**Product**
A six-axis arc welding robot on its own steel platform, with its controls and welding power source.

**Who it is for**
- Small fabrication shops that weld frames and brackets in short runs. They lack trained welders and want one station that is set down, connected and taught.

**Work**
- Payload at the tool flange: 6 kg, torch included. Its centre of mass is up to 100 mm beyond the flange and 60 mm off its axis.
- Reach: 1.44 m from the waist axis to the wrist centre.
- Work tables are 700 to 1,000 mm high. With the tool flange facing down and the torch turned any way, the wire must reach 1.1 m out from the waist axis.
- Speed: at least 150 deg/s on the first three axes and 300 deg/s on the wrist's.
- Waist range: at least 150 degrees each way.
- Repeatability: 0.1 mm.

**Site**
- Floor space: 1.65 x 1.2 m, without the arm's sweep.
- Mass: at most 600 kg.
- Level concrete floor, which may be drilled. An emergency stop at full reach must not lift the station, with a factor of 1.5.
- Spatter, grinding dust and splashes: IP54 for the arm.
- Three-phase 380 V; 4.5 kW without the power source.

**Must fit**
- Tool flange to ISO 9409-1-40-4-M6.
- 300 mm wire spools to ISO 544, up to 15 kg, with a 50 mm hub.
- Our bought 350 A power source: 540 x 330 x 540 mm, 42 kg.
- An air-cooled 350 A torch with a 30 mm cable.

**Safety**
- ISO 10218-1 and IEC 60204-1.
- A crashed torch can be driven clear, and a trapped person freed with the drives off.

**Business**
- 400 stations a year.
- Factory cost: EUR 10,000, bought equipment included.
- We have machining, sheet metal, welding, painting and assembly. Foundries, forges, moulders, extruders, gear cutters, heat treaters, platers and the usual automation suppliers are within reach.

## Design

## How high the shoulder must stand

The links are 170 mm from waist to shoulder, 620 mm to the elbow, then 165 mm up and 630 mm along to the wrist centre. Stretched, that is 170 + 620 + √(165² + 630²) = 1,441 mm.

With the flange facing down, the torch's tip is 475 mm below the wrist centre and 67 mm to one side, at worst toward the waist. Over a 1,000 mm table the wrist is therefore at 1,475 mm. With the shoulder at 908 mm the tip reaches 170 + √(1,271² − 567²) − 67 = 1,241 mm. With the base directly on the platform the shoulder drops to 608 mm and the reach to 1,033 mm, which is too little. So the arm stands on a 300 mm pedestal.

## Layout choices

| Taken | Weighed against it | Why that loses |
|---|---|---|
| Hollow waist reducer, motor 90 mm off the axis | Motor on the axis | The cables would have to loop round the outside, in the spatter |
| Torch cable outside the arm | Cable through a hollow wrist | A 30 mm cable won't pass a twist reducer with a 40 mm output; larger ones add cost and mass at full reach |
| Plain shoulder drive | Spring balancer | The drive holds the arm unaided, so the balancer is only cost |
| 12 mm platform on a tube frame | Thick plate alone | Equal stiffness takes at least 31 mm. That is 178 kg more than plate and frame, and breaks the mass limit |

## What each joint has to hold

I estimate the lower arm at 21 kg, the elbow with its drives at 16, the feeder at 7, the forearm at 8 and the wrist at 3. Level and stretched, the shoulder holds (21 × 0.31 + 16 × 0.70 + 7 × 0.72 + 8 × 1.02 + 3 × 1.30 + 6 × 1.50) × 9.81 = 430 N m.

| Axis | Needs, N m | Motor, N m × ratio | Rated / peak, N m |
|---|---|---|---|
| J1 waist | 458: 75 kg m² to 175 deg/s in 0.5 s | 7.2 × 97.6 | 490 / 1,225 |
| J2 shoulder | 430 | 7.2 × 102.2 | 580 / 1,500 |
| J3 elbow | 125 | 2.4 × 107.7 | 205 / 610 |
| J4 roll | 16 | 1.27 × 1.45 × 50 | 50 / 125 |
| J5 bend | 16 | 0.32 × 80 | 18 / 52 |
| J6 twist | 3.5 | 0.32 × 50 | 7 / 23 |

J1 to J3 use bought cycloidal reducers, whose own angular contact bearings carry the links. J4 to J6 use strain wave reducers with crossed roller bearings. J1 and J2 share one type of 1.5 kW motor, and J5 and J6 one type of 100 W, which helps the cost. Every motor has a spring brake and an absolute encoder.

## Ten cables through a turning waist

The harness passes a fixed sleeve of 43 mm bore. Clamping it at the sleeve's two ends would leave 137 mm to twist: 165 / 0.137 = 1,204 deg/m, over three times what torsion cables bear. Instead one clamp sits on the floor of the connector housing and the other under the turret's lid. Between them the welding cable has 68 + 157 + 283 = 508 mm free, so it twists 325 deg/m. The shortest strand sees 340. All ten, one of them the gas tube, must be bought for ±360 deg/m.

Corrugated conduits carry seven of the ten from turret to lower arm and from there to the elbow, with the welding cable tied alongside.

## Links that must not slip

The lower arm is a closed aluminium beam with 8 mm walls. Nine M12 screws at 40 kN hold it to the shoulder reducer by friction: 9 × 40,000 × 0.15 × 0.052 = 2,800 N m, against a peak of 1,500. Hardened 24 mm washers keep the pressure on the aluminium to 129 MPa. The elbow has nine M8 at 19 kN: 975 N m against 610.

Base and turret carry everything above them but hardly load the drives, so they are iron. The links beyond the shoulder are aluminium.

## Spatter outside, welding current away from the wrist

Covers sit on 1 mm rubber gaskets, lip seals close the roll and twist axes, and a V-ring shields the bend bearing. At each conduit flange a 5 mm rubber disc is squeezed to 4 mm round the cables. A phenolic disc, insulating bushes and a glass-epoxy pin isolate the torch. A phenolic plate isolates the wire drive, which rides on the elbow.

## Keeping the station on the floor

Two 80 x 80 x 4 tubes run under the pedestal. They have 2 × 1.11 million mm⁴ against 0.14 million for the plate, and lead the pedestal's moment to cross beams that end beside the feet. The station's weight alone doesn't hold it in an emergency stop, so each foot has two 11 mm holes for M10 floor anchors.

## Stopping, and getting clear again

A safety relay watches two channels. It cuts two contactors in series, the drives' torque, the brakes' supply and the welding enable. In teach mode the enabling switch replaces guard and collision sensor, so a crashed torch can be jogged away. A box outside the cabinet releases one brake at a time with the drives off. The arm sinks when J2's or J3's brake opens, so it must be propped first, and a warning on the box has to say so.

## Pieces and processes at 400 a year

Sand patterns suit this volume. Die-casting tools would not be paid back, and milling hollow links from solid costs too much.

| Pieces | Material | Process, and what it asks |
|---|---|---|
| Base; turret | Cast iron; ductile iron | Sand cast with cores, milled; draft, 3 mm stock on most faces |
| Lower arm, elbow housing, wrist fork and body | A356 | Sand cast, tempered, milled; cores need openings |
| Lid and covers | A356 | Sand cast, only the rim faced; both wrist covers from one pattern |
| Roll hub, forearm tube, twist housing and cap, conduit flanges, torch mount | 6061-T6 | Turned, drilled |
| Torch clamps; torch bracket | 6061-T6; 5052-H32 | Sawn and milled; cut and bent |
| Roll motor plate | 6061-T6 | Laser cut, milled |
| Sleeve, roll shaft, wrist stub; tool flange | C45; 42CrMo4 | Turned |
| Waist pinion | 16MnCr5 | Hobbed, case-hardened, bore ground |
| Guard tube | Stainless 304 | Sawn |
| Platform, frame, pedestal | S235 | Cut, sawn, bent, welded; top milled afterwards |
| Spool bars, brackets, small plates | S235 | Laser cut, some bent |
| Cabinet, feeder box, belt guard, pendant stand | DC01 | Laser cut, bent |
| Insulating disc, drive insulator | Phenolic laminate | Turned; sawn |
| Gaskets and seals; clamp inserts | NBR | Cut; moulded |
| Battery and relay boards | FR4 | Made to our layout by a board supplier |

## Building and servicing it

1. Weld platform and pedestal, mill the top, paint.
2. Join turret, waist reducer and base. Add the sleeve, then the harness with both clamps.
3. Bolt the waist to the pedestal; add its motor, the shoulder drive and the lower arm.
4. Build elbow and wrist on the bench, then attach them.
5. Add torch, feeder, spool holder, cabinet and power source.

The motors of J1 to J5 come out from under their covers. J6's comes out toward the tool, after its reducer. Gauge notches on every axis restore zero, and grease ports reach J1 to J3 from outside.

## Check against the brief

| Target | Verdict |
|---|---|
| 6 kg payload | Met on rated torque; of the axes that hold weight, J5 is tightest, 16 of 18 N m |
| 1.44 m reach | Met, 1,441 mm |
| 1.1 m over the tables | Met, 1,241 mm at the worst height |
| 150 and 300 deg/s | Not yet shown under load: the drives' ratings give 175 and 330 at the slowest axes. Every motor then runs above the speed of its rated torque (J2 at 2,980 rpm, against 1,500 / 7.2 = 208 rad/s or 1,990 rpm), so the torque left there is to be read from the motors' curves, set against the needs above, and tested |
| Waist ±150° | Met, ±165° |
| 0.1 mm repeatability | To be tested; 0.16 mm of pinion play gives 0.16 / 67.5 / 32.54 × 1,441 = 0.105 mm at the wrist if approached from both sides. A taught program brings the waist to each point from the same side on every run, though, so this play should hardly add to the scatter |
| 1.65 x 1.2 m | Met, 1.48 x 1.06 m |
| 600 kg | Estimated, not shown: 480 + 38 for the tube frame = 518, but the 480 still needs a sum piece by piece, with a full spool |
| Emergency stop, factor 1.5 | To be tested, and only when anchored; the anchors' pull in the hardest stop, times 1.5, must be worked out before release |
| IP54 arm | To be tested; the cabinet claims no rating yet, but IEC 60204-1 asks at least IP22 of it, so it needs its own test |
| 380 V, 4.5 kW | 380 V met; power to be tested, since the six motors alone total 4.35 kW. With 0.24 kW for the 24 V supply that is 4.59 kW before losses, so the motion controller caps what the motors draw together at 3.7 kW, which may slow moves that load many axes at once. If the drives lose 5 %, the 24 V supply 12 % and the transformer 5 %, as I estimate, the station then takes (3.7 / 0.95 + 0.24 / 0.88) / 0.95 = 4.39 kW |
| Flange, spools, power source, torch | Met: four M6 on a 40 mm circle; a 50 mm spool hub, 104 mm long, in a cover 310 mm wide inside; 472 mm of platform beside the cabinet for the source's 330; a torch socket in a 52 mm port of the feeder box, with the 30 mm cable outside the arm |
| Safety standards, freeing and jogging | Functions provided; conformity to be tested |
| EUR 10,000 | Not costed; sand patterns, shared motors, the solid wrist and no balancer serve it, but suppliers' prices and our own hours have yet to be added up |

Trade-offs I accept, and points still open:
- The cables' twist has only 6 % in hand.
- The elbow lifts 130°, because the lower arm would meet the conduit at 138°.
- The J2 and J3 dowels are pressed in after the reducers are mounted, which loads their bearings once. This stays open until the pressing force is compared with the thrust that the reducers allow.
- Heavy corners in the base's foot and the turret's waist ring may hide shrinkage; section the first castings.

design.py (build123d, millimetres) builds the pieces and their assembly, and ends with product, the parts list, where each made piece names the folder of its shop programs. Part 1 of 6:

FILE: design.py
"""Six-axis arc welding robot, 6 kg and 1.44 m, on a steel platform with its cabinet and power source."""

import math
from bisect import bisect
from functools import cache
from itertools import accumulate, pairwise
from typing import NamedTuple

from build123d import *


# ---------------------------------------------------------------- axes and links
DECK = 105  # top of the platform
FOOT = 405  # the robot's mounting face
SHOULDER = (170, 503)  # J2, ahead of J1 and above the foot
ARM = 620  # J2 to J3
DROP = 165  # J3 below the forearm's axis
FOREARM = 630  # J3 to the wrist centre
FLANGE = -126  # tool face, from the wrist centre
LEAN = 58  # the lower arm leans back from upright
DIP = 8  # the forearm points below level
STOCK = 3  # left on cast faces for machining
DRAFT = 1.5

# ---------------------------------------------------------------- base and waist
BASE_R, BASE_H, BASE_WALL = 174, 252, 8
FOOT_T, FOOT_HOLES, JACK_HOLES = 20, (280, 300), (360, 220)
BOX_END, BOX_HALF, BOX_TOP = -296, 102, 241  # connector housing
BOX_FLOOR = 7
WAIST_SEAT, WAIST_DECK = 176, 17  # carrier on the base's deck, and the deck's thickness
WAIST_FLANGE = 230  # case under the turret
WAIST_PILOT, WAIST_CARRIER = 182, 150  # cycloidal reducer size 50C
MODULE, PINION_TEETH, WHEEL_TEETH, BACKLASH = 1.5, 30, 90, 0.08
WAIST_MOTOR = (-MODULE * (PINION_TEETH + WHEEL_TEETH) / 2, 292)  # x and seat
SLEEVE_D, SLEEVE_BORE, SLEEVE_PILOT = 50, 43, 56
# Two clamps hold the harness, on the connector housing's floor and on the axis under the turret's lid. The waist twists the whole length between them
BASE_CLAMP_X, TURRET_CLAMP_Z, HARNESS_BEND = -178, 420, 100
INSERT_H, INSERT_W, INSERT_L, INSERT_SQUEEZE = 40, 46, 20, 3  # a clamp's rubber insert as fitted, and how much higher it is when free
SADDLE_T, SADDLE_HOLES, SADDLE_L = 2, 76, 94
HANGER_T, HANGER_W, HANGER_TOE, HANGER_SUNK = 3, 36, 277, 1.5  # it carries the turret's clamp; its toe is measured along the lid's seat
LID_AT, LID_SLOPE = (-217, 408), 18  # rear edge of the turret's lid
OUTLET = (14, 368, -166)  # conduit flange on the turret: x, z and face
SPOOL_FACE, BAR_T = 168, 8  # pad for the spool bar, and its thickness

# ---------------------------------------------------------------- shoulder and elbow
SHOULDER_R, ELBOW_R = 104, 86
SEAM = -70  # both barrels end here, 2 short of the lower arm
SHOULDER_Y = dict(cover=45, motor=14, case=SEAM, carrier=-120, web=-142)
ELBOW_Y = dict(cover=55, motor=22, case=-84, carrier=-126, web=-150)
SHOULDER_PILOT, SHOULDER_CARRIER = 150, 133  # cycloidal reducer size 60N
ELBOW_PILOT, ELBOW_CARRIER = 105, 98  # cycloidal reducer size 25N
ARM_PARTING, ARM_INSIDE, ARM_WALL = -104, -101, 8
ELBOW_BACK, ELBOW_NOSE, NOSE_R, ELBOW_TOP = -100, 141, 66, 80
INLET = (-22, 0, -82)  # conduit flange on the elbow: x, z and face
ELBOW_UP, ELBOW_DOWN = 130, 83  # from the upright pose; the lower arm would reach the conduit at 138 up
FEEDER_PADS = (-68, 16)
ROLL_SEAT, ROLL_MOTOR = 105, -62  # J4 reducer along, J4 motor below the forearm's axis
ROLL_SEAL = (85, 115, 7)

# ---------------------------------------------------------------- forearm and wrist
TUBE = (165, 408)  # its two end faces
TUBE_D, TUBE_BORE, TUBE_FLANGE = 100, 88, 12
FORK_HALF, FORK_GAP, FORK_R = 62, 46, 57
BEND_MOTOR = 495  # J5 motor along the forearm
GASKET = 0.85  # 1 mm rubber, squeezed
WRIST_HALF, WRIST_R, WRIST_FACE = 44, 54, -74
TWIST_MOTOR, TWIST_SEAT, TWIST_OUTPUT = -62, -96, -112
TORCH_X, TORCH_D, CLAMP_Z = 130, 26, (-262, -228)

BASE_AT = Pos(0, 0, FOOT)
ARM_AT = BASE_AT * Pos(SHOULDER[0], 0, SHOULDER[1]) * Rot(0, -90 - LEAN, 0)
ELBOW_AT = Pos((ARM_AT * Pos(ARM, 0, 0)).position) * Rot(0, DIP, 0) * Pos(0, 0, DROP)
WRIST_AT = Pos((ELBOW_AT * Pos(FOREARM, 0, 0)).position)


# ================================================================ sketches and plain bodies
WAYS = {"+X": (1, 0, 0), "-X": (-1, 0, 0), "+Y": (0, 1, 0), "-Y": (0, -1, 0), "+Z": (0, 0, 1), "-Z": (0, 0, -1)}


def point(axis, level, u=0, v=0):
    """At that level along the axis; u and v are the other two coordinates, in the order x, y, z."""
    xyz = [u, v]
    xyz.insert("XYZ".index(axis[-1]), level)
    return Vector(*xyz)


def face(way, level, at=(0, 0)):
    return Plane(point(way, level, *at), x_dir=WAYS["+Y" if way[1] == "X" else "+X"], z_dir=WAYS[way])


def spots(way, level, points):
    return [face(way, level, p) for p in points]


def polar(r, angle, at=(0, 0)):
    return at[0] + r * math.cos(math.radians(angle)), at[1] + r * math.sin(math.radians(angle))


def ring(count, d, start=0, at=(0, 0)):
    return [polar(d / 2, start + 360 * k / count, at) for k in range(count)]


def corners(w, h, at=(0, 0), r=None):
    return [(at[0] + a * w / 2, at[1] + b * h / 2, *([r] if r else [])) for a, b in ((-1, -1), (1, -1), (1, 1), (-1, 1))]


def span(u0, u1, v0, v1, r=None):
    return corners(u1 - u0, v1 - v0, ((u0 + u1) / 2, (v0 + v1) / 2), r)


def mirrored(half):
    """An outline from the half of it that lies at positive v."""
    return [*half, *((u, -v, *r) for u, v, *r in half[::-1] if v)]


def outline(points, place, inset=0.0):
    """A closed wire through (u, v) or (u, v, corner radius), moved inward by inset; place(u, v) gives the point in space."""
    flat = [Vector(p[0], p[1]) for p in points]
    hand = math.copysign(1, sum(a.cross(b).Z for a, b in zip(flat, flat[1:] + flat[:1])))
    turns = []
    for k, p in enumerate(points):
        come, go = (flat[k] - flat[k - 1]).normalized(), (flat[(k + 1) % len(flat)] - flat[k]).normalized()
        bend = math.atan2(come.cross(go).Z, come.dot(go))
        left = Vector(-(come + go).Y, (come + go).X).normalized()
        corner = flat[k] + left * (hand * inset / math.cos(bend / 2))
        r = max(p[2] - inset * hand * math.copysign(1, bend), 0.5) if len(p) > 2 and p[2] else 0
        back = r * math.tan(abs(bend) / 2)
        crown = corner + left * math.copysign(r / math.cos(bend / 2) - r, bend)
        turns.append([place(q.X, q.Y) for q in (corner - come * back, crown, corner + go * back)])
    edges = []
    for (a, b, c), (d, _, _) in zip(turns, turns[1:] + turns[:1]):
        edges += [Edge.make_three_point_arc(a, b, c)] if (a - c).length > 1e-6 else []
        edges += [Edge.make_line(c, d)] if (c - d).length > 1e-6 else []
    return Wire(edges)


def sketch(axis, level, points, inset=0.0):
    return Face(outline(points, lambda u, v: point(axis, level, u, v), inset))


def prism(axis, points, a, b):
    return Solid.extrude(sketch(axis, a, points), point(axis, b - a))


def block(x0, x1, y0, y1, z0, z1):
    return prism("Z", span(x0, x1, y0, y1), z0, z1)


def rod(axis, d, a, b, at=(0, 0)):
    return Solid.make_cylinder(d / 2, abs(b - a), face("+" + axis, min(a, b), at))


def spun(axis, profile, at=(0, 0)):
    """The profile (radius, place along the axis, corner radius) revolved about the axis."""
    half = outline(profile, lambda r, s: point(axis, s, *polar(r, 233, at)))
    return Solid.revolve(Face(half), 360, Axis(point(axis, 0, *at), WAYS["+" + axis]))


def stepped(axis, steps, bore=0, at=(0, 0)):
    """A round body from steps (diameter, from, to) that follow each other."""
    return spun(axis, list(dict.fromkeys([(bore / 2, steps[0][1]), *((d / 2, s) for d, a, b in steps for s in (a, b)), (bore / 2, steps[-1][2])])), at)


def drafted(axis, points, levels, edge=0, parting=None, draft=DRAFT):
    """An outline drawn from the parting to each of the levels, with draft, and its far edges rounded."""
    parting = levels[0] if parting is None else parting
    slope = math.tan(math.radians(draft))
    solid = Solid.make_loft([sketch(axis, s, points, abs(s - parting) * slope).outer_wire() for s in sorted({*levels, parting})], ruled=True)
    ends = [e for s in levels if s != parting for e in solid.edges().filter_by_position(Axis((0, 0, 0), WAYS["+" + axis]), s - 0.01, s + 0.01)
            if abs(tuple(e.bounding_box().size)["XYZ".index(axis)]) < 0.01]
    return solid.fillet(edge, ends) if edge else solid


def boss(axis, d, a, b, at=(0, 0), edge=0, draft=2):
    """A round boss from a to b, with draft."""
    return spun(axis, [(0, a), (d / 2, a), (d / 2 - abs(b - a) * math.tan(math.radians(draft)), b, edge), (0, b)], at)


def section(x, y0, y1, half, n, slope):
    """A full, rounded outline across X, from y0 to y1 and half high each side of the parting, where it leans in by slope."""
    y, wide, edges = (y0 + y1) / 2, (y1 - y0) / 2, []
    for high in (half, -half):
        turns = [k * math.pi / 400 for k in range(401)]
        rise = [abs(math.sin(t)) ** (2 / n) if 0 < k < 400 else 0 for k, t in enumerate(turns)]
        fine = [Vector(x, y + (wide - slope * half * r) * math.copysign(abs(math.cos(t)) ** (2 / n), math.cos(t)), high * r) for t, r in zip(turns, rise)]
        run = [0, *accumulate((b - a).length for a, b in zip(fine, fine[1:]))]
        marks = [(bisect(run, s := run[-1] * k / 16) - 1, s) for k in range(1, 16)]
        points = [fine[0], *(fine[i] + (fine[i + 1] - fine[i]) * ((s - run[i]) / (run[i + 1] - run[i])) for i, s in marks), fine[-1]]
        ways = [Vector(0, -slope * half, way * high).normalized() * (run[-1] / 16) for way in (1, -1)]
        edges.append(Edge.make_spline(points, ways, parameters=list(range(17)), scale=False))
    return Wire(edges)


def even(rows, count=14):
    """Rows at even steps, on curves that pass through the given ones and never overshoot them."""
    steps = [math.hypot(b[0] - a[0], max(abs(v - u) for u, v in zip(a[1:4], b[1:4]))) for a, b in zip(rows, rows[1:])]
    rates = [[(v - u) / h for u, v in zip(a, b)] for a, b, h in zip(rows, rows[1:], steps)]
    slopes = [rates[0], *([2 * p * q / (p + q) if p * q > 0 else 0 for p, q in zip(a, b)] for a, b in zip(rates, rates[1:])), rates[-1]]
    out = []
    for i in range(count):
        s, k = i * sum(steps) / (count - 1), 0
        while k < len(steps) - 1 and s > steps[k]:
            s, k = s - steps[k], k + 1
        t, h = s / steps[k], steps[k]
        out.append([(1 + 2 * t) * (1 - t) ** 2 * a + t * (1 - t) ** 2 * h * p + t * t * (3 - 2 * t) * b + t * t * (t - 1) * h * q
                    for a, b, p, q in zip(rows[k], rows[k + 1], slopes[k], slopes[k + 1])])
    return out


def upright(rows):
    """A smooth body up through rows (z, x0, x1, half width, fullness), parted at y = 0."""
    at = Plane((0, 0, 0), x_dir=(0, 0, 1), z_dir=(0, 1, 0))
    return Solid.make_loft([at * section(*r, math.tan(math.radians(2))) for r in even(rows)])


def cut(*tools):
    add(list(tools), mode=Mode.SUBTRACT)


# ================================================================ machined features and screws
PITCH = {3: 0.5, 4: 0.7, 5: 0.8, 6: 1.0, 8: 1.25, 10: 1.5, 12: 1.75, 16: 2.0, 20: 2.5}
CLEARANCE = {3: 3.4, 4: 4.5, 5: 5.5, 6: 6.6, 8: 9, 10: 11, 12: 13.5, 16: 18}
CAP_HEAD = {3: 5.5, 4: 7, 5: 8.5, 6: 10, 8: 13, 10: 16, 12: 18, 16: 24}  # ISO 4762
COUNTERBORE = {3: 6.5, 4: 8, 5: 10, 6: 11, 8: 15, 10: 18, 12: 20}
SNUG = 0.01  # goes on the seat of a bearing's inner ring, k6; the outer rings slide in H7
LEAD_IN, DRILL_POINT = 0.6, 0.182  # the cone of a 140 degree drill, in diameters


def peg(place, d, a, b):
    return Solid.make_cylinder(d / 2, b - a, place.offset(a))


class Seat(NamedTuple):
    """A milled face or bore: all that stands up to `rise` above `place`, in a circle or in (length, width, corner radius)."""
    name: str
    place: Plane
    size: float | tuple
    rise: float
    cored: float | tuple = 0  # the casting is open inside this
    fit: bool = False  # H7, with a lead-in at the mouth

    def tools(self):
        if isinstance(self.size, tuple):
            return [self.place * prism("Z", corners(*self.size[:2], r=self.size[2]), 0, self.rise)]
        r, lead = self.size / 2, [(self.size / 2, self.rise - LEAD_IN)] * self.fit
        return [self.place * spun("Z", [(0, 0), (r, 0), *lead, (r + LEAD_IN * self.fit, self.rise), (0, self.rise)])]


class Holes(NamedTuple):
    """Drilled holes, down from their places. thread: tapped so deep, d being the thread's size. sink: counterbore (diameter, depth)."""
    name: str
    places: list
    d: float
    depth: float
    thread: float = 0
    sink: tuple = ()
    ream: bool = False
    above: float = 0  # metal may stand so far above the places
    blind: bool = False
    point: float = DRILL_POINT

    @property
    def drill(self):
        return round(self.d - PITCH[self.d], 2) if self.thread else self.d

    def tools(self):
        steps = [(self.sink[0], -self.sink[1])] if self.sink else []
        steps += [(self.d, -min(self.thread, self.depth))] if self.thread else []
        steps += [(self.drill, -self.depth)] if self.thread < self.depth else []
        tops = [self.above, *(z for _, z in steps)]
        tool = spun("Z", [(0, self.above), *((d / 2, s) for (d, z), top in zip(steps, tops) for s in (top, z)), (0, -self.depth - self.point * self.drill)])
        return [tool.moved(p.location) for p in self.places]


class Screws(NamedTuple):
    """A screwed joint. places lie on the face that is tapped and look toward the heads; grip is what the screws clamp."""
    places: list
    size: float
    length: float
    grip: float
    kind: str = "ISO4762"
    washer: tuple = (0, 0)  # diameter and thickness of what lies under each head

    @property
    def engaged(self):
        return self.length - self.grip - self.washer[1]

    @property
    def standard(self):
        return f"{self.kind} {'' if self.kind == 'TAPPING' else 'M'}{self.size:g}x{self.length:g}"

    def seen_from(self, place):
        """The same joint in the coordinates of a piece that stands at that place."""
        return self._replace(places=[Plane(place.location.inverse() * p.location) for p in self.places])

    def tapped(self, name, through=0):
        thread = math.ceil(self.engaged + 1.5 * PITCH[self.size] + 0.3)
        if through:
            return Holes(name, self.places, self.size, through, through)
        return Holes(name, self.places, self.size, thread + math.ceil(1.5 * PITCH[self.size] + 0.4), thread)

    def clear(self, name="", sunk=0, above=0):
        """Clearance holes from the heads' side, with counterbores `sunk` deep."""
        return Holes(name, [p.offset(self.grip + sunk) for p in self.places], CLEARANCE[self.size], self.grip + sunk,
                     sink=(max(COUNTERBORE[self.size], self.washer[0] + 1), sunk) if sunk else (), above=above)

    def clear_from_behind(self, name, start=0):
        return Holes(name, [Plane(p.offset(start).origin, p.x_dir, -p.z_dir) for p in self.places], CLEARANCE[self.size], self.grip - start)

    def pegs(self, d=None, a=0, b=None):
        """Plain through holes in sheet or in a bought part."""
        return [peg(p, d or CLEARANCE[self.size], a - 0.01, (self.grip if b is None else b) + 0.01) for p in self.places]

    def sockets(self):
        """Tapped holes in a bought part."""
        return [peg(p, self.size, -self.engaged - 3, 0) for p in self.places]

    def threads(self):
        return [{"male": False, "d": self.size, "pitch": PITCH[self.size], "from": tuple(p.origin), "to": tuple(p.offset(-self.engaged - 3).origin)} for p in self.places]


class Dowels(NamedTuple):
    """Pins, half in each of two pieces. places lie on the face that they are pressed into, and look toward the other piece."""
    places: list
    d: float
    length: float

    @property
    def standard(self):
        return f"ISO2338 {self.d:g}x{self.length:g}"

    def reamed(self, name, far=False, through=0):
        """far: the holes of the other piece."""
        places = [Plane(p.origin, p.x_dir, -p.z_dir) if far else p for p in self.places]
        return Holes(name, places, self.d, through or self.length / 2 + 1.5, ream=True, blind=not through)

    def sockets(self, far=False):
        """Pin holes in a bought part. far: it takes the pins' free halves."""
        deep = self.length / 2 + 1
        return [peg(p, self.d, *((0, deep) if far else (-deep, 0))) for p in self.places]


NOTCH = 8  # a gauge key lies in the notches of two links when their axis is at zero; they are on the far side


def zero_notch(way, level, floor, angle, at=(0, 0), deep=4, name="zero notch"):
    """Open to the rim and to the face at that level; floor is its radius about the axis."""
    size = (14, NOTCH) if angle % 180 == 0 else (NOTCH, 14)
    return Seat(name, face(way, level, polar(floor + 7, angle, at)).offset(-deep), (*size, 2.5), deep)


def machine(cuts):
    for kind in (Seat, Holes):
        if tools := [tool for feature in cuts if isinstance(feature, kind) for tool in feature.tools()]:
            cut(*tools)


class Casting(NamedTuple):
    """The pattern's body, and the cores with their prints."""
    body: Part
    cores: tuple = ()


def machined(casting, cuts):
    with BuildPart() as piece:
        add(casting.body)
        for core in casting.cores:
            cut(core)
        machine(cuts)
    return piece.part


# ================================================================ screwed joints of the arm
def threes(d, apart, at=(0, 0)):
    return [polar(d / 2, 180 + 120 * k + apart * j + 60, at) for k in range(3) for j in (-1, 0, 1)]


J3 = (0, -DROP)
WRIST = (FOREARM, 0)
LID = Plane((LID_AT[0], 0, LID_AT[1]), x_dir=(*polar(1, LID_SLOPE)[:1], 0, polar(1, LID_SLOPE)[1]), z_dir=(polar(1, 90 + LID_SLOPE)[0], 0, polar(1, 90 + LID_SLOPE)[1]))
WAIST_MOTOR_AT = face("-Z", WAIST_MOTOR[1], (WAIST_MOTOR[0], 0))
SHOULDER_MOTOR_AT = face("-Y", SHOULDER_Y["motor"], SHOULDER)
ELBOW_MOTOR_AT = face("-Y", ELBOW_Y["motor"], J3)
ROLL_MOTOR_AT = face("-X", ELBOW_BACK, (0, ROLL_MOTOR))
BEND_MOTOR_AT = face("-Y", -FORK_HALF, (BEND_MOTOR, 0))
TWIST_MOTOR_AT = face("-Z", TWIST_MOTOR)
OUTLET_AT = face("-Y", OUTLET[2], OUTLET[:2])
GLAND_AT = face("-Y", -126, (-112, 360))
INLET_AT = face("-Y", INLET[2], INLET[:2])
WRIST_COVERS_AT = [face(way, side * (FORK_HALF + GASKET), WRIST) for way, side in (("-Y", -1), ("+Y", 1))]

PANEL = (0, 124)  # middle of the connector plate, y and z
PANEL_SCREWS = Screws(spots("-X", BOX_END, corners(186, 206, PANEL) + [(-93, PANEL[1]), (93, PANEL[1])]), 5, 12, 3 + GASKET, "ISO7380")
CELL_BOARD, CELL_BOARD_MIDDLE = (100, 66, 86, 52), (-229, 197)  # length, width and hole spacing
CELL_BOARD_AT = face("+Y", 23 - BOX_HALF, CELL_BOARD_MIDDLE)
CELL_POSTS = corners(*CELL_BOARD[2:], CELL_BOARD_MIDDLE)
SPACER_SCREWS = Screws([face("-Y", 4 - BOX_HALF + (z - 1) * math.tan(math.radians(1)), (x, z)) for x, z in CELL_POSTS], 4, 16, 8, "ISO7380")
WAIST_STOP, STOP_W, STOP_TOP = (-234, -180), 36, 272  # the lug on the connector housing
REST_PADS = (-90, 0, 90)  # cast on the rim, level with the lug: the base lies on them while its foot is milled, and then they are cut off
TURRET_LUG, LUG_W = (160, 212, BASE_H + 3, 283), 28  # x and z of the lug that meets it
WAIST_BUFFERS = Screws([face(way, side * LUG_W / 2, (197, 268)) for way, side in (("-Y", -1), ("+Y", 1))], 8, 10, 0)
FOOT_DOWELS = Dowels(spots("+Z", 0, [(105, -160), (-105, 160)]), 10, 24)
WAIST_CARRIER_SCREWS = Screws(spots("-Z", WAIST_SEAT, ring(8, 118, 22.5)), 10, 35, 18)
WAIST_CASE_SCREWS = Screws(spots("-Z", WAIST_FLANGE, ring(8, 204, 22.5)), 10, 40, 24)
SLEEVE_SCREWS = Screws(spots("-Z", WAIST_SEAT - 18, ring(4, 66)), 4, 12, 5)
BASE_EARTH = Screws([face("-Z", WAIST_SEAT - 18, (-70, 0))], 5, 10, 1)
WAIST_MOTOR_SCREWS = Screws(spots("+Z", WAIST_MOTOR[1], ring(4, 145, 45, (WAIST_MOTOR[0], 0))), 8, 25, 12)
LID_SCREWS = Screws([LID.shift_origin(LID.from_local_coords(p)) for p in mirrored([(66, 84), (142, 88), (222, 84)])], 5, 16, 7 + GASKET)
# The harness runs along each clamp's z, and its seat lies toward x. Two pegs of the insert stand in the seat
HARNESS_CLAMPS = {"base": Plane((BASE_CLAMP_X, 0, BOX_FLOOR + INSERT_H / 2), x_dir=WAYS["-Z"], z_dir=WAYS["+X"]), "turret": face("+Z", TURRET_CLAMP_Z)}
EAR_Y, PEG_Y, PEG_D, HEAD_ROOM = (-SADDLE_HOLES / 2, SADDLE_HOLES / 2), (-13, 13), 6, (11, 3)
BASE_CLAMP_SCREWS = Screws(spots("-Z", BOX_FLOOR, [(BASE_CLAMP_X, y) for y in EAR_Y]), 5, 10, BOX_FLOOR - HEAD_ROOM[1], "ISO7380")
TURRET_CLAMP_SCREWS = Screws(spots("+X", INSERT_H / 2, [(y, TURRET_CLAMP_Z) for y in EAR_Y]), 5, 10, HANGER_T, "ISO7380")
HANGER_SEAT = LID.shift_origin(LID.from_local_coords((HANGER_TOE, 0))).offset(-HANGER_SUNK)
HANGER_SCREWS = Screws([HANGER_SEAT.shift_origin(HANGER_SEAT.from_local_coords(p)) for p in mirrored([(-7.5, 9)])], 5, 10, HANGER_T, "ISO7380")
OUTLET_SCREWS = Screws(spots("-Y", OUTLET[2], ring(4, 70, 0, OUTLET[:2])), 4, 10, 3)
GLAND_SCREWS = Screws(spots("-Y", -126, [(-112, 326), (-112, 394)]), 4, 12, 5)
SPOOL_SCREWS = Screws(spots("+Y", SPOOL_FACE, [(-23, 371), (-6, 337)]), 8, 20, BAR_T)
SHOULDER_CASE_SCREWS = Screws(spots("-Y", SHOULDER_Y["case"], ring(12, 168, 15, SHOULDER)), 8, 35, 22)
SHOULDER_MOTOR_SCREWS = Screws(spots("+Y", SHOULDER_Y["motor"], ring(4, 145, 45, SHOULDER)), 8, 25, 12)
SHOULDER_COVER_SCREWS = Screws(spots("+Y", SHOULDER_Y["cover"], ring(4, 191, 0, SHOULDER)), 5, 20, 10 + GASKET)
SHOULDER_STOPS, STOP_R, ARM_LUG = (135, -101), 123, 43  # the pins' angles and radius, and the angle of the arm's lug
SHOULDER_PINS = Screws(spots("-Y", SEAM, [polar(STOP_R, a, SHOULDER) for a in SHOULDER_STOPS]), 16, 18, 0)
# The arm's links are A356-T6. These screws are drawn to 40 kN (90 N m) and 19 kN (28 N m), which puts under 140 MPa on the metal under their washers
SHOULDER_ARM_SCREWS = Screws(spots("-Y", SHOULDER_Y["carrier"], threes(104, 30)), 12, 35, 16, washer=(24, 2.5))
ELBOW_ARM_SCREWS = Screws(spots("-Y", ELBOW_Y["carrier"], threes(76, 30, (ARM, 0))), 8, 30, 16, washer=(16, 1.6))
SHOULDER_DOWEL = Dowels([face("-Y", SHOULDER_Y["carrier"], (-52, 0))], 10, 20)
ELBOW_DOWEL = Dowels([face("-Y", ELBOW_Y["carrier"], (ARM - 38, 0))], 8, 20)
ELBOW_CASE_SCREWS = Screws(spots("-Y", ELBOW_Y["case"], ring(12, 122, 15, J3)), 5, 30, 19)
ELBOW_MOTOR_SCREWS = Screws(spots("+Y", ELBOW_Y["motor"], ring(4, 90, 45, J3)), 5, 16, 8)
ELBOW_COVER_SCREWS = Screws(spots("+Y", ELBOW_Y["cover"], ring(4, 155, 45, J3)), 5, 20, 10 + GASKET)
# Two degrees past each end of the elbow's range a pin stops it: the housing's pin meets the lower arm's flank on the way down,
# and a pin in the arm's inner face meets a notch in the inlet's boss on the way up, before the arm reaches the conduit
ELBOW_PINS = Screws(spots("-Y", SEAM, [polar(114, 46.5, J3)]), 16, 18, 0)
ARM_PIN_SPOT, ARM_PIN_FACE, ARM_PIN_NOTCH = (ARM - 146, 56), ARM_INSIDE + 5, polar(59.5, 207, INLET[:2])
ARM_PIN = Screws([face("+Y", ARM_PIN_FACE, ARM_PIN_SPOT)], 16, 18, 0)
HOLDER_X = 119  # of the conduit holders, from each axis
HOLDER_SCREWS = Screws(spots("+Y", ARM_INSIDE - ARM_WALL, mirrored([(HOLDER_X, 10), (ARM - HOLDER_X, 10)])), 6, 16, ARM_WALL, "ISO7380")
INLET_SCREWS = Screws(spots("-Y", INLET[2], ring(4, 70, 0, INLET[:2])), 4, 10, 3)
FEEDER_FOOT_SCREWS = Screws(spots("+Z", ELBOW_TOP, span(*FEEDER_PADS, -52, 52)), 6, 12, 3, "ISO4017")
ROLL_PLATE_SCREWS = Screws(spots("-X", ELBOW_BACK, corners(82, 56, (0, -10))), 5, 20, 10)
ROLL_PLATE_DOWELS = Dowels(spots("-X", ELBOW_BACK, [(-41, -10), (41, -10)]), 5, 16)
ROLL_MOTOR_SCREWS = Screws(spots("-X", ELBOW_BACK, ring(4, 70, 45, (0, ROLL_MOTOR))), 4, 20, 10, washer=(12, 1.6))  # thick washers bridge the slots
REAR_COVER_SCREWS = Screws(spots("-X", ELBOW_BACK, [(side * y, z) for y, z in ((52, 50), (52, -61), (37, -131)) for side in (-1, 1)]), 4, 16, 8 + GASKET)
ROLL_CASE_SCREWS = Screws(spots("+X", ROLL_SEAT, ring(12, 102, 15)), 4, 30, 22)
ROLL_SHAFT_SCREWS = Screws(spots("-X", ROLL_SEAT - 13, ring(4, 41, 45)), 3, 10, 4)
ROLL_HUB_SCREWS = Screws(spots("+X", ELBOW_NOSE + 2, ring(8, 68, 22.5)), 5, 20, 11)
TUBE_REAR_SCREWS = Screws(spots("-X", TUBE[0], ring(12, 114, 15)), 5, 25, 16)
TUBE_FRONT_SCREWS = Screws(spots("-X", TUBE[1], ring(12, 113, 15)), 5, 20, TUBE_FLANGE)
HUB_DOWEL, FORK_DOWEL = Dowels([face("+X", TUBE[0], (-57, 0))], 4, 12), Dowels([face("-X", TUBE[1], (56.5, 0))], 4, 12)
BEND_PLATE_SCREWS = Screws(spots("-Y", -FORK_HALF, corners(40, 66, (BEND_MOTOR, 0))), 4, 12, 3, washer=(9, 0.8))
BEND_MOTOR_SCREWS = Screws(spots("-Y", -FORK_HALF, ring(4, 46, 45, (BEND_MOTOR, 0))), 3, 8, 3)
BEND_CASE_SCREWS = Screws(spots("-Y", 4 - FORK_HALF, ring(6, 71, 30, WRIST)), 4, 16, 6)
BEND_OUTPUT_SCREWS = Screws(spots("+Y", -34, ring(6, 27)), 5, 16, 7, washer=(9, 1))
# The bend dowel is pressed into the bare wrist body, which lies on its bearing side; the reducer's output slides over its lands
BEND_DOWEL = Dowels([face("-Y", -34, (0, 21)).rotated((0, 90, 0))], 4, 12)
STUB_SCREWS = Screws(spots("+Y", FORK_HALF, ring(4, 56, 45, WRIST)), 4, 12, 4, "ISO7380")  # round heads, under the coil of the twist motor's lead
PLUG_L, PLUG_HIGH, PLUG_REACH = 50, 10, 14  # an in-line plug in its clip: length, the height of its axis, and from there to the screw
TWIST_PLUG_AT = Plane((550, FORK_HALF, -PLUG_REACH), x_dir=WAYS["-X"], z_dir=WAYS["+Y"])
TWIST_PLUG_SCREW = Screws([face("+Y", FORK_HALF, (TWIST_PLUG_AT.origin.X, 0))], 3, 8, 2)
COVER_HOLES = mirrored([(-183, 46), (-62, 48), polar(48, 45)])
WRIST_COVER_SCREWS = [Screws(spots(way, side * FORK_HALF, [(FOREARM + u, v) for u, v in COVER_HOLES]), 4, 14, 7 + GASKET) for way, side in (("-Y", -1), ("+Y", 1))]
TWIST_MOTOR_SCREWS = Screws(spots("+Z", TWIST_MOTOR, ring(4, 46, 45)), 3, 10, 5)
TWIST_CASE_SCREWS = Screws(spots("-Z", WRIST_FACE, ring(8, 65, 22.5)), 3, 45, 39)
FLANGE_SCREWS = Screws(spots("-Z", TWIST_OUTPUT, ring(6, 17)), 4, 10, 4)
MOUNT_SCREWS = Screws(spots("-Z", FLANGE, ring(4, 40, 45)), 6, 20, 10, washer=(14, 2))  # ISO 9409-1-40-4-M6
GREASE = {"waist": face("+Z", 277.5, (0, 57)), "shoulder": face("+Z", SHOULDER[1] + SHOULDER_R - 1, (SHOULDER[0], -26)), "elbow": face("-X", 1 - ELBOW_R, (-36, -DROP))}
ELBOW_VENT = face("-X", 4 - ELBOW_R, (-36, -DROP - 18))
# Grease goes in at the motor's side of each reducer, and leaves through its carrier, by a plug in the base's deck or the lower arm's web
GREASE_OUT = {"waist": face("-Z", WAIST_SEAT - 18, polar(45, 135)), "shoulder": face("-Y", SHOULDER_Y["web"], (24, 0)), "elbow": face("-Y", ELBOW_Y["web"], (ARM - 20, 0))}
# The waist's two ports lie inside, so tubes lead them out: to a nipple on the turret's far side, and to a plug on the connector plate
GREASE_TUBE, WAIST_NIPPLE = 8, face("+Y", BASE_R - 1, (0, 284))
# An O-ring lies in a recess under each carrier, inside its screws: the recess's floor and diameter
FACE_CORD = 2
FACE_SEALS = {name: (place.offset(-0.75 * FACE_CORD), d) for name, place, d in (
    ("waist", face("+Z", WAIST_SEAT), 102), ("shoulder", face("+Y", SHOULDER_Y["carrier"]), 84), ("elbow", face("+Y", ELBOW_Y["carrier"], (ARM, 0)), 62))}


def seal_recess(name):
    return Seat(f"{name} O-ring recess", *FACE_SEALS[name], 0.75 * FACE_CORD)


# Each conduit flange squeezes a rubber disc round the harness, and the cable plate a ring round the welding cable
SEAL_T, SEAL_GAP, SPIGOT_D, SPIGOT_L, WELD_SEAL = 5, 4, 50, 5, 23
SEAL_FLOOR = SPIGOT_L + SEAL_GAP


def conduit_seat(place, wall):
    return [Seat("harness seal seat", place.offset(-SEAL_FLOOR), SPIGOT_D, SEAL_FLOOR, fit=True), Seat("harness way", place.offset(-wall), 36, wall - SEAL_FLOOR)]


def motor_seat(name, place, pilot, cord, deep):
    """A motor's pilot, with a step at its mouth in which the flange squeezes an O-ring by a quarter."""
    step = round(0.75 * cord, 2)
    return [Seat(f"{name} O-ring step", place.offset(-step), pilot + 2.7 * cord, step), Seat(f"{name} pilot", place.offset(-deep), pilot, deep - step, fit=True)]


# ================================================================ castings
@cache
def base_casting():
    """Grey iron; parted at the foot, with one core that opens downward and into the connector housing."""
    low, top, moat = -STOCK, FOOT_T + 3, WAIST_SEAT - 4
    with BuildPart() as body:
        add(drafted("Z", mirrored([(208, 186, 55), (92, 186, 40), (62, 180, 40), (-62, 180, 40), (-92, 186, 40), (-208, 186, 55)]), (low, top), edge=5))
        cut(*(boss("Z", 46, top + 1, FOOT_T, p, draft=20) for p in corners(*FOOT_HOLES)))
        add(spun("Z", [(0, 10), (BASE_R + 4.5, 10), (BASE_R, BASE_H + STOCK), (0, BASE_H + STOCK)]))
        add(drafted("Z", span(BOX_END - 6, -120, -BOX_HALF - 4, BOX_HALF + 4, 5), (low, BOX_TOP), edge=4, draft=1))
        add(drafted("Z", span(WAIST_STOP[0] + 8, -168, -STOP_W / 2 + 3, STOP_W / 2 - 3, 4), (BOX_TOP - 5, BASE_H - 2)))
        add(drafted("Z", span(*WAIST_STOP, -STOP_W / 2 - 0.6, STOP_W / 2 + 0.6, 6), (BOX_TOP - 5, STOP_TOP), edge=4))
        cut(spun("Z", [(0, WAIST_SEAT + STOCK), (84, WAIST_SEAT + STOCK), (90, moat), (BASE_R - BASE_WALL - 1, moat, 8), (BASE_R - BASE_WALL + 1, 260), (0, 260)]))
        add([Rot(0, 0, a) * drafted("Z", span(BASE_R - BASE_WALL + 1.5, BASE_R - 1, -12, 12, 2), (BASE_H, STOP_TOP), draft=1) for a in REST_PADS])
    with BuildPart() as core:
        add(spun("Z", [(0, -35), (161, -35), (163, low), (163, 12), (BASE_R - 2.5, 24, 10), (BASE_R - 5, moat - WAIST_DECK, 14), (0, moat - WAIST_DECK)]))
        with BuildPart():
            add(prism("X", span(-BOX_HALF + 7, BOX_HALF - 7, BOX_FLOOR, BOX_TOP - 7, 8), BOX_END + 16, -125))
            cut(rod("Z", 2 * BASE_R, WAIST_SEAT - 34, 260))
            cut(prism("X", [(v, u) for u, v in mirrored([(BOX_TOP, 66), (BOX_TOP - 6, 66), (BOX_TOP - 19, 30)])], WAIST_STOP[0] - 8, -120))  # metal under the stop
        add(prism("X", span(-84, 84, 30, 218, 12), BOX_END - 10, BOX_END + 20))
        add(drafted("Z", span(BOX_END - 40, BOX_END - 5, -92, 92, 4), (low, 226), draft=1))
    return Casting(body.part, (core.part,))


BASE_CUTS = [
    Seat("foot", face("-Z", 0, (-47, 0)), (524, 390, 20), STOCK + 1),
    Seat("screw face under the deck", face("-Z", WAIST_SEAT - 18), 156, STOCK + 1),
    Seat("sleeve pilot", face("-Z", WAIST_SEAT + 1), SLEEVE_PILOT, 19, fit=True),
    Holes("grease outlet", [GREASE_OUT["waist"]], 8, 18, 9),
    FOOT_DOWELS.reamed("foot dowels", far=True),
    WAIST_CARRIER_SCREWS.clear("carrier screws"),
    SLEEVE_SCREWS.tapped("sleeve screws"),
    BASE_EARTH.tapped("earth screw"),
    BASE_CLAMP_SCREWS.clear("harness clamp screws", sunk=HEAD_ROOM[1])._replace(depth=BOX_FLOOR + 1, sink=HEAD_ROOM),
    Holes("harness clamp pegs", spots("-Z", 0, [(BASE_CLAMP_X, y) for y in PEG_Y]), CLEARANCE[PEG_D], BOX_FLOOR + 1),
    Holes("foot bolts", spots("-Z", 0, corners(*FOOT_HOLES)), 18, FOOT_T),
    Holes("jacking screws", spots("-Z", 0, corners(*JACK_HOLES)), 10, FOOT_T + 3, FOOT_T + 3),
    *(Seat("rest pad", face("+Z", BASE_H + 1, polar(BASE_R - BASE_WALL / 2, a)), 36, STOP_TOP - BASE_H - 1) for a in REST_PADS),
    Seat("rim", face("+Z", BASE_H), 2 * BASE_R + 4, STOCK + 1, cored=2 * BASE_R - 30),
    Seat("carrier seat", face("+Z", WAIST_SEAT), WAIST_CARRIER, STOCK, fit=True),
    seal_recess("waist"),
    zero_notch("+Z", BASE_H, BASE_R - 4, 90),
    Seat("connector face", face("-X", BOX_END, (0, 120)), (230, 260, 12), 8),
]
BASE_HOLDS = Holes("holding holes", spots("+Z", WAIST_SEAT - 4, ring(8, 290, 22.5)), 10, WAIST_DECK, WAIST_DECK)  # for the mill; they are plugged
BASE_SIDE_HOLES = [PANEL_SCREWS.tapped("connector plate screws"), SPACER_SCREWS.clear("board spacer screws", above=0.2),
                   Holes("drain", [face("+Y", BASE_R + 2, (0, WAIST_SEAT + 1))], 8, 16)]  # it empties the moat round the reducer


def make_base():
    return machined(base_casting(), [BASE_HOLDS, *BASE_CUTS, *BASE_SIDE_HOLES])


TUB = [(285, -160, 120, 124, 2.4), (312, -177, 104, 113, 3.2), (334, -203, 82, 102, 3.7), (356, -216, 64, 99, 4.4), (420, -217, 60, 98, 4.6), (530, -217, 59, 97, 4.6)]
TUB_ROOM = [(280, -152, 100, 106, 3), (300, -160, 98, 105, 3.4), (320, -175, 90, 101, 3.4), (340, -197, 74, 95, 3.8), (360, -209, 57, 92, 4.4), (420, -210, 53, 91, 4.6), (530, -210, 52, 90, 4.6)]
NECK = [(285, 0, 160, 96, 2.2), (320, 0, 163, 74, 2.6), (360, 10, 174, 63, 3), (410, 10, 205, 60, 3.6), (470, 10, 238, 60, 4), (520, 30, 230, 58, 4), (575, 95, 200, 54, 4)]
NECK_ROOM = [(282, -10, 152, 87, 2.2), (320, -10, 156, 66, 2.6), (360, -10, 167, 56, 3), (410, -10, 197, 52, 3.6), (470, -10, 228, 48, 4)]
RELIEF_R, RELIEF_X, RELIEF_Y, RELIEF_WALL = SHOULDER_R + 7, 64, SHOULDER_Y["cover"] - 2, 8  # the neck's recess for the shoulder cover


@cache
def turret_casting():
    """Ductile iron; parted in the plane of the arm. Cores: the room with the motor side of the barrel, the gear chamber, the shoulder's grease chamber."""
    y = SHOULDER_Y
    with BuildPart() as tub:
        add(upright(TUB))
        add(upright(NECK))
        cut(LID * prism("X", [(-150, 1), (0, 5.5), (150, 1), (150, 200), (-150, 200)], -60, 400))
        cut(block(RELIEF_X, 300, RELIEF_Y, 120, 395, 600) & rod("Y", 2 * RELIEF_R, 0, 130, SHOULDER))
    with BuildPart() as body:
        add(spun("Z", [(0, WAIST_FLANGE - 7), (126, WAIST_FLANGE - 7), (126, 250), (BASE_R, BASE_H + 2), (BASE_R, 302, 12), (100, 318), (0, 322)]))
        cut(prism("X", [(-130, WAIST_FLANGE - 2), (0, WAIST_FLANGE - 5), (130, WAIST_FLANGE - 2), (130, 200), (-130, 200)], -130, 130))  # draft on the flange's stock
        add(tub.part)
        add(spun("Y", [(0, SEAM - STOCK), (SHOULDER_R - 1, SEAM - STOCK), (SHOULDER_R + 1, 0), (SHOULDER_R - 0.5, y["cover"] + STOCK), (0, y["cover"] + STOCK)], SHOULDER))
        add(drafted("Y", span(-136, 50, 304, 428, 10), (-60, -126), edge=4))  # pad for the welding cable
        add(drafted("Y", span(-40, 66, 312, 425, 18), (-45, OUTLET[2] - STOCK), edge=6))  # conduit outlet
        add(drafted("Y", [(-59, 385, 16), (-13, 407, 16), (26, 330, 16), (-20, 308, 16)], (60, SPOOL_FACE + STOCK), edge=4))  # spool bar pad
        add(drafted("Y", span(*TURRET_LUG, 3), (-LUG_W / 2, LUG_W / 2), parting=0))
        add([Pos(SHOULDER[0], 0, SHOULDER[1]) * Rot(0, -a, 0) * drafted("Y", [(88, -17, 2), (STOP_R + 17, -17, 16), (STOP_R + 17, 17, 16), (88, 17, 2)], (SEAM - STOCK, 3), parting=0) for a in SHOULDER_STOPS])
    with BuildPart() as room:
        add(upright(TUB_ROOM))
        add(spun("Z", [(0, 258), (120, 258), (BASE_R - 6.5, 261, 6), (BASE_R - 6.5, 297, 5), (96, 311), (0, 311)]))
        add(upright(NECK_ROOM))
        cut(LID * block(-60, 400, -150, 150, -17, 200))
        add(prism("Y", span(-30, 56, 322, 415, 12), -152, -50))
        add(prism("Y", span(-127, -10, 313, 419, 6), -117, -50))
        add(prism("Y", [(-47, 380, 8), (-18, 395, 8), (14, 335, 8), (-15, 320, 8)], 50, 145))
        cut(spun("Z", [(0, 250), (116, 250), (113, 262), (88, 264), (84, 278), (48, 278), (44, 290), (0, 290)]), rod("Z", 70, 250, 275, (WAIST_MOTOR[0], 0)))  # roof of the gear chamber
        cut(prism("Z", span(-154, -26, -64, 64, 14), 270, WAIST_MOTOR[1] + STOCK))  # motor seat
        cut(rod("Y", 2 * SHOULDER_R - 4, -80, 80, SHOULDER))
        cut(block(RELIEF_X - RELIEF_WALL, 300, 0, 120, 300, 600) & boss("Y", 2 * (RELIEF_R + RELIEF_WALL + 1), 80, RELIEF_Y - RELIEF_WALL, SHOULDER, edge=RELIEF_WALL))  # wall behind the cover's recess
        cut(boss("Y", 34, SEAM, -38, polar(STOP_R - 4, SHOULDER_STOPS[1], SHOULDER), edge=4))  # metal behind the lower stop pin
        cut(boss("Y", 24, BASE_R, BASE_R - 12, (0, WAIST_NIPPLE.origin.Z), edge=2))  # metal behind the grease union
        add(prism("Z", span(-194, 32, -77, 77, 40), 380, 560) & LID * prism("X", [(-150, -25), (150, -25), (150, 24), (0, 30), (-150, 24)], -60, 400) & drafted("Y", span(-194, 32, 300, 620), (-85, 85), parting=0))
        add(spun("Y", [(0, y["motor"] + STOCK), (86, y["motor"] + STOCK, 4), (87, y["cover"]), (85, y["cover"] + 30), (0, y["cover"] + 30)], SHOULDER))
        add(prism("Y", [(30, 444), (110, 444), (110, 496), (62, 470, 10), (30, 466)], 18, 38))  # way for the shoulder motor's leads
    chamber = spun("Z", [(0, 192), (87, 197), (87, 243), (76, 243), (75, 265), (0, 265)])
    grease = spun("Y", [(0, -100), (69, -100), (71, SEAM - STOCK), (71, -46), (92, -42, 6), (92, -12, 6), (40, -6), (0, -6)], SHOULDER)
    return Casting(body.part, (room.part, chamber, grease))


TURRET_HOLDS = Holes("holding holes", spots("-Z", 250, mirrored([(-116, 71.5), (-138, 71.5)])), 8, 13, 13)  # for the mill; they are plugged
TURRET_LUG_HOLE = WAIST_BUFFERS._replace(places=WAIST_BUFFERS.places[:1]).tapped("buffers", through=LUG_W)
TURRET_CUTS = [
    Seat("waist reducer face", face("-Z", WAIST_FLANGE), 262, 8, cored=170),
    Seat("waist reducer pilot", face("-Z", 247), WAIST_PILOT, 17, cored=148, fit=True),
    Seat("gear chamber roof", face("-Z", 268), 144, 4),

    Seat("centre gear bearing", face("-Z", 278.4), 78, 10.4, fit=True),
    Seat("sleeve seal", face("-Z", 287), 65, 8.6, fit=True),
    Seat("cable way", face("-Z", 296), 54, 9),
    WAIST_CASE_SCREWS.tapped("waist case screws"),
    TURRET_HOLDS,
    zero_notch("-Z", BASE_H + 1, BASE_R - 4, 90, deep=5, name="waist zero notch"),
    Seat("waist motor seat", face("+Z", WAIST_MOTOR[1], (WAIST_MOTOR[0], 0)), (132, 132, 20), 14),
    *motor_seat("waist motor", face("+Z", WAIST_MOTOR[1], (WAIST_MOTOR[0], 0)), 110, 2, 7),
    Seat("pinion chamber", face("+Z", 246, (WAIST_MOTOR[0], 0)), 54, 39),
    WAIST_MOTOR_SCREWS.tapped("waist motor screws"),
    *(Seat("grease port face", p, 14, 3) for p in (GREASE["waist"], GREASE["shoulder"])),
    Holes("waist grease inlet", [GREASE["waist"]], 8, 12, 12),
    Holes("shoulder grease inlet", [GREASE["shoulder"]], 6, 12, 12),
    Holes("spare clamp hole", [face("+Z", 424, (-18, -150))], 5, 4, above=1, blind=True),
    Seat("lid seat", LID.shift_origin(LID.from_local_coords((142, 0))), (304, 220, 30), 7),
    Seat("clamp hanger recess", HANGER_SEAT.shift_origin(HANGER_SEAT.from_local_coords((-12, 0))), (24.4, HANGER_W + 0.4, 4), HANGER_SUNK),
    LID_SCREWS.tapped("lid screws"),
    HANGER_SCREWS.tapped("clamp hanger screws"),
    Seat("shoulder reducer face", face("-Y", SEAM, SHOULDER), 2 * SHOULDER_R + 4, STOCK + 1, cored=136),
    Seat("shoulder reducer pilot", face("-Y", -42, SHOULDER), SHOULDER_PILOT, 28, cored=136, fit=True),
    *(Seat("stop pin face", p, 54, STOCK + 1) for p in SHOULDER_PINS.places),
    Seat("conduit face", OUTLET_AT, (116, 124, 12), STOCK + 1),
    *conduit_seat(OUTLET_AT, 18),
    zero_notch("-Y", SEAM, SHOULDER_R - 6, 0, SHOULDER, name="shoulder zero notch"),
    Seat("welding cable seal seat", GLAND_AT.offset(-SEAL_GAP), WELD_SEAL, SEAL_GAP),
    Holes("welding cable", [GLAND_AT], 17, 10),
    Holes("spare clamp holes", spots("-Y", -126, [(-64, z) for z in (324, 356, 388)]), 5, 4.5, blind=True),
    SHOULDER_CASE_SCREWS.tapped("shoulder case screws"),
    SHOULDER_PINS.tapped("stop pins"),
    OUTLET_SCREWS.tapped("conduit flange screws"),
    GLAND_SCREWS.tapped("cable plate screws", through=10),
    Seat("shoulder cover face", face("+Y", SHOULDER_Y["cover"], SHOULDER), 2 * SHOULDER_R + 4, STOCK + 1, cored=166),
    Seat("shoulder motor seat", face("+Y", SHOULDER_Y["motor"], SHOULDER), 168, STOCK + 3),
    *motor_seat("shoulder motor", face("+Y", SHOULDER_Y["motor"], SHOULDER), 110, 2, 7),
    Seat("input gear way", face("+Y", -9, SHOULDER), 50, 16),
    Seat("spool bar face", face("+Y", SPOOL_FACE, (-18, 362)), (100, 116, 12), STOCK + 1),
    Seat("grease union face", WAIST_NIPPLE, 22, 3),
    Holes("grease union", [WAIST_NIPPLE], 12, 12, 12),
    SHOULDER_MOTOR_SCREWS.tapped("shoulder motor screws"),
    SHOULDER_COVER_SCREWS.tapped("cover screws"),
    SPOOL_SCREWS.tapped("spool bar screws"),
]


def make_turret():
    return machined(turret_casting(), [*TURRET_CUTS, TURRET_LUG_HOLE])


LID_RIM, LID_MOUTH = mirrored([(0, 86, 56), (140, 100, 300), (290, 88, 52)]), mirrored([(9, 62, 42), (140, 78, 296), (280, 66, 38)])


@cache
def turret_lid_casting():
    with BuildPart() as body:
        add(drafted("Z", LID_RIM, (-2, 7), edge=2.5))
        add(drafted("Z", mirrored([(5, 66, 46), (140, 82, 300), (284, 70, 42)]), (3, 46), edge=20, draft=8))
        fillet(body.faces().filter_by(Plane.XY).filter_by_position(Axis.Z, 6, 8)[0].inner_wires()[0].edges(), 2)
    return Casting(body.part, (drafted("Z", LID_MOUTH, (-2, 41), edge=15, draft=8) + drafted("Z", LID_MOUTH, (-2, -20), draft=8),))


TURRET_LID_CUTS = [Seat("rim", face("-Z", 0, (146, 0)), (310, 220, 30), STOCK), LID_SCREWS.seen_from(LID).clear_from_behind("screws")]


def make_turret_lid():
    return machined(turret_lid_casting(), TURRET_LID_CUTS)


def motor_cover_casting(r, length, holes):
    """A cup with a channel down to each screw's lug."""
    wall, lug = 4.5, 10
    with BuildPart() as body:
        add(boss("Z", 2 * r, -2, length, edge=22, draft=DRAFT))
        cut(*(spun("Z", [(0, lug), (6, lug), (9.6, length + 1), (0, length + 1)], p) for p in holes))
        cut(*(Rot(0, 0, math.degrees(math.atan2(v, u))) * prism("X", [(-5.5, lug), (5.5, lug), (9, length + 1), (-9, length + 1)], math.hypot(u, v), r + 5) for u, v in holes))
    with BuildPart() as core:
        add(boss("Z", 2 * (r - wall), -2, length - wall, edge=22 - wall, draft=DRAFT))
        cut(*(spun("Z", [(0, -4), (10, -4), (14, length), (0, length)], p) for p in holes))
        add(boss("Z", 2 * r - 50, -2, -26, draft=5))
    return Casting(body.part, (core.part,))


SHOULDER_COVER_AT, ELBOW_COVER_AT = face("+Y", SHOULDER_Y["cover"], SHOULDER), face("+Y", ELBOW_Y["cover"], J3)
SHOULDER_COVER_CUTS = [Seat("rim", face("-Z", 0), 2 * SHOULDER_R + 8, STOCK, cored=166), SHOULDER_COVER_SCREWS.seen_from(SHOULDER_COVER_AT).clear_from_behind("screws")]
ELBOW_COVER_CUTS = [Seat("rim", face("-Z", 0), 2 * ELBOW_R + 8, STOCK, cored=130), ELBOW_COVER_SCREWS.seen_from(ELBOW_COVER_AT).clear_from_behind("screws")]


@cache
def shoulder_cover_casting():
    return motor_cover_casting(SHOULDER_R - 0.5, 139, [(p.origin.X, p.origin.Y) for p in SHOULDER_COVER_CUTS[1].places])


@cache
def elbow_cover_casting():
    return motor_cover_casting(ELBOW_R - 0.5, 106, [(p.origin.X, p.origin.Y) for p in ELBOW_COVER_CUTS[1].places])


def make_shoulder_cover():
    return machined(shoulder_cover_casting(), SHOULDER_COVER_CUTS)


def make_elbow_cover():
    return machined(elbow_cover_casting(), ELBOW_COVER_CUTS)


def dog_bone(y_shoulder, y_elbow, shoulder, waist, elbow):
    """The lower arm's outline at one depth: a circle about each axis, joined by hollow arcs that leave that half width."""
    a, b = shoulder - waist, elbow - waist
    p, q, s = 1 / a - 1 / b, 2 * ARM / b, -ARM ** 2 / b - shoulder + elbow
    x = (-q + math.sqrt(q * q - 4 * p * s)) / (2 * p)
    hollow = (x * x / a - shoulder - waist) / 2
    centre = Vector(x, waist + hollow)
    low, high = centre.normalized() * shoulder, Vector(ARM, 0) + (centre - Vector(ARM, 0)).normalized() * elbow
    at = Plane((0, y_shoulder, 0), x_dir=(ARM, y_elbow - y_shoulder, 0), z_dir=(y_elbow - y_shoulder, -ARM, 0))
    path = [(low.X, low.Y), (x, waist), (high.X, high.Y), (ARM + elbow, 0), (high.X, -high.Y), (x, -waist), (low.X, -low.Y), (-shoulder, 0), (low.X, low.Y)]
    return Wire([Edge.make_three_point_arc(*(at.from_local_coords(p) for p in path[k:k + 3])) for k in (0, 2, 4, 6)])


# Depth at the shoulder and at the elbow, then the radius at the shoulder, the waist's half width and the radius at the elbow.
ARM_ROWS = [(ARM_PARTING, ARM_PARTING, 103, 68, 87), (-148, -136, 100, 65, 83), (-180, -160, 91, 50, 68), (-196, -173, 83, 27, 59)]
ARM_ROOM = [(ARM_INSIDE - ARM_WALL, ARM_INSIDE - ARM_WALL, 95, 60, 79), (-146, -134, 92, 57, 75), (-175, -156, 84, 44, 62), (-188, -165, 77, 24, 54)]


def creased(rows):
    """Rows for flat facets with softly rounded creases between them."""
    between = lambda a, b, share: [u + (v - u) * share for u, v in zip(a, b)]
    return [rows[0], *(between(a, b, share) for a, b in zip(rows, rows[1:]) for share in (0.15, 0.5, 0.85)), rows[-1]]


def teardrop(r, tip, nose, at=0):
    """A circle about the axis, drawn out along the arm to a smaller one."""
    side, angle = math.copysign(1, tip), math.degrees(math.acos((r - nose) / abs(tip)))
    big = [polar(r / math.cos(math.radians((180 - angle) / 4)), angle + (180 - angle) * k / 4) for k in (3, 1)]
    small = polar(nose / math.cos(math.radians(angle / 2)), angle / 2, (abs(tip), 0))
    return mirrored([(at + side * u, v, radius) for (u, v), radius in ((big[0], r), (big[1], r), (small, nose))])


@cache
def lower_arm_casting():
    """Aluminium; a closed beam whose core opens into the two recesses that the conduits enter, and a core in each hub."""
    s, e = SHOULDER_Y, ELBOW_Y
    with BuildPart() as body:
        add(Solid.make_loft([dog_bone(*row) for row in creased(ARM_ROWS)]))
        add(Solid.make_loft([dog_bone(*ARM_ROWS[0]), dog_bone(SEAM - 2, SEAM - 2, 102, 67, 86)], ruled=True))
        with BuildPart(mode=Mode.SUBTRACT):
            add(block(5, ARM - 5, ARM_INSIDE, -60, -120, 120))
            cut(boss("Y", 216, ARM_INSIDE - 1, -59), boss("Y", 222, ARM_INSIDE - 1, -59, (ARM, 0)))
        add(Rot(0, ARM_LUG, 0) * drafted("Y", span(96, STOP_R + 10, -11, 11, 4), (ARM_PARTING, SEAM - 3)))  # stop lug
        add(boss("Y", 28, ARM_PARTING, ARM_PIN_FACE + STOCK, ARM_PIN_SPOT))
    with BuildPart() as core:
        add(Solid.make_loft([dog_bone(*row) for row in ARM_ROOM], ruled=True) & block(40, ARM - 40, -220, -90, -120, 120))
        cut(rod("Y", 206, -220, -90), rod("Y", 172, -220, -90, (ARM, 0)), boss("Y", 32, ARM_INSIDE, ARM_PIN_FACE - 34, ARM_PIN_SPOT, edge=6, draft=5))
        add(drafted("Y", teardrop(75, 108, 27), (s["web"] - STOCK, -225), draft=1.2))
        add(drafted("Y", teardrop(53, -135, 26, ARM), (e["web"] - STOCK, -205), draft=1.2))
    shoulder = spun("Y", [(0, s["carrier"] + STOCK), (69, s["carrier"] + STOCK), (69.2, s["carrier"] + 8), (93, s["carrier"] + 8, 5), (94.5, SEAM - 2), (92, -45), (0, -45)])
    elbow = spun("Y", [(0, e["carrier"] + 8), (72, e["carrier"] + 8, 8), (77, SEAM - 2), (75, -45), (0, -45)], (ARM, 0))
    return Casting(body.part, (core.part, shoulder, elbow))


ARM_GREASE_HOLES = Holes("grease outlets", [GREASE_OUT["shoulder"], GREASE_OUT["elbow"]], 6, 24, 9)
ARM_PIN_HOLE = ARM_PIN.tapped("stop pin")
ARM_HOLDER_HOLES = HOLDER_SCREWS.clear("conduit holder screws")  # they also hold the casting on the mill
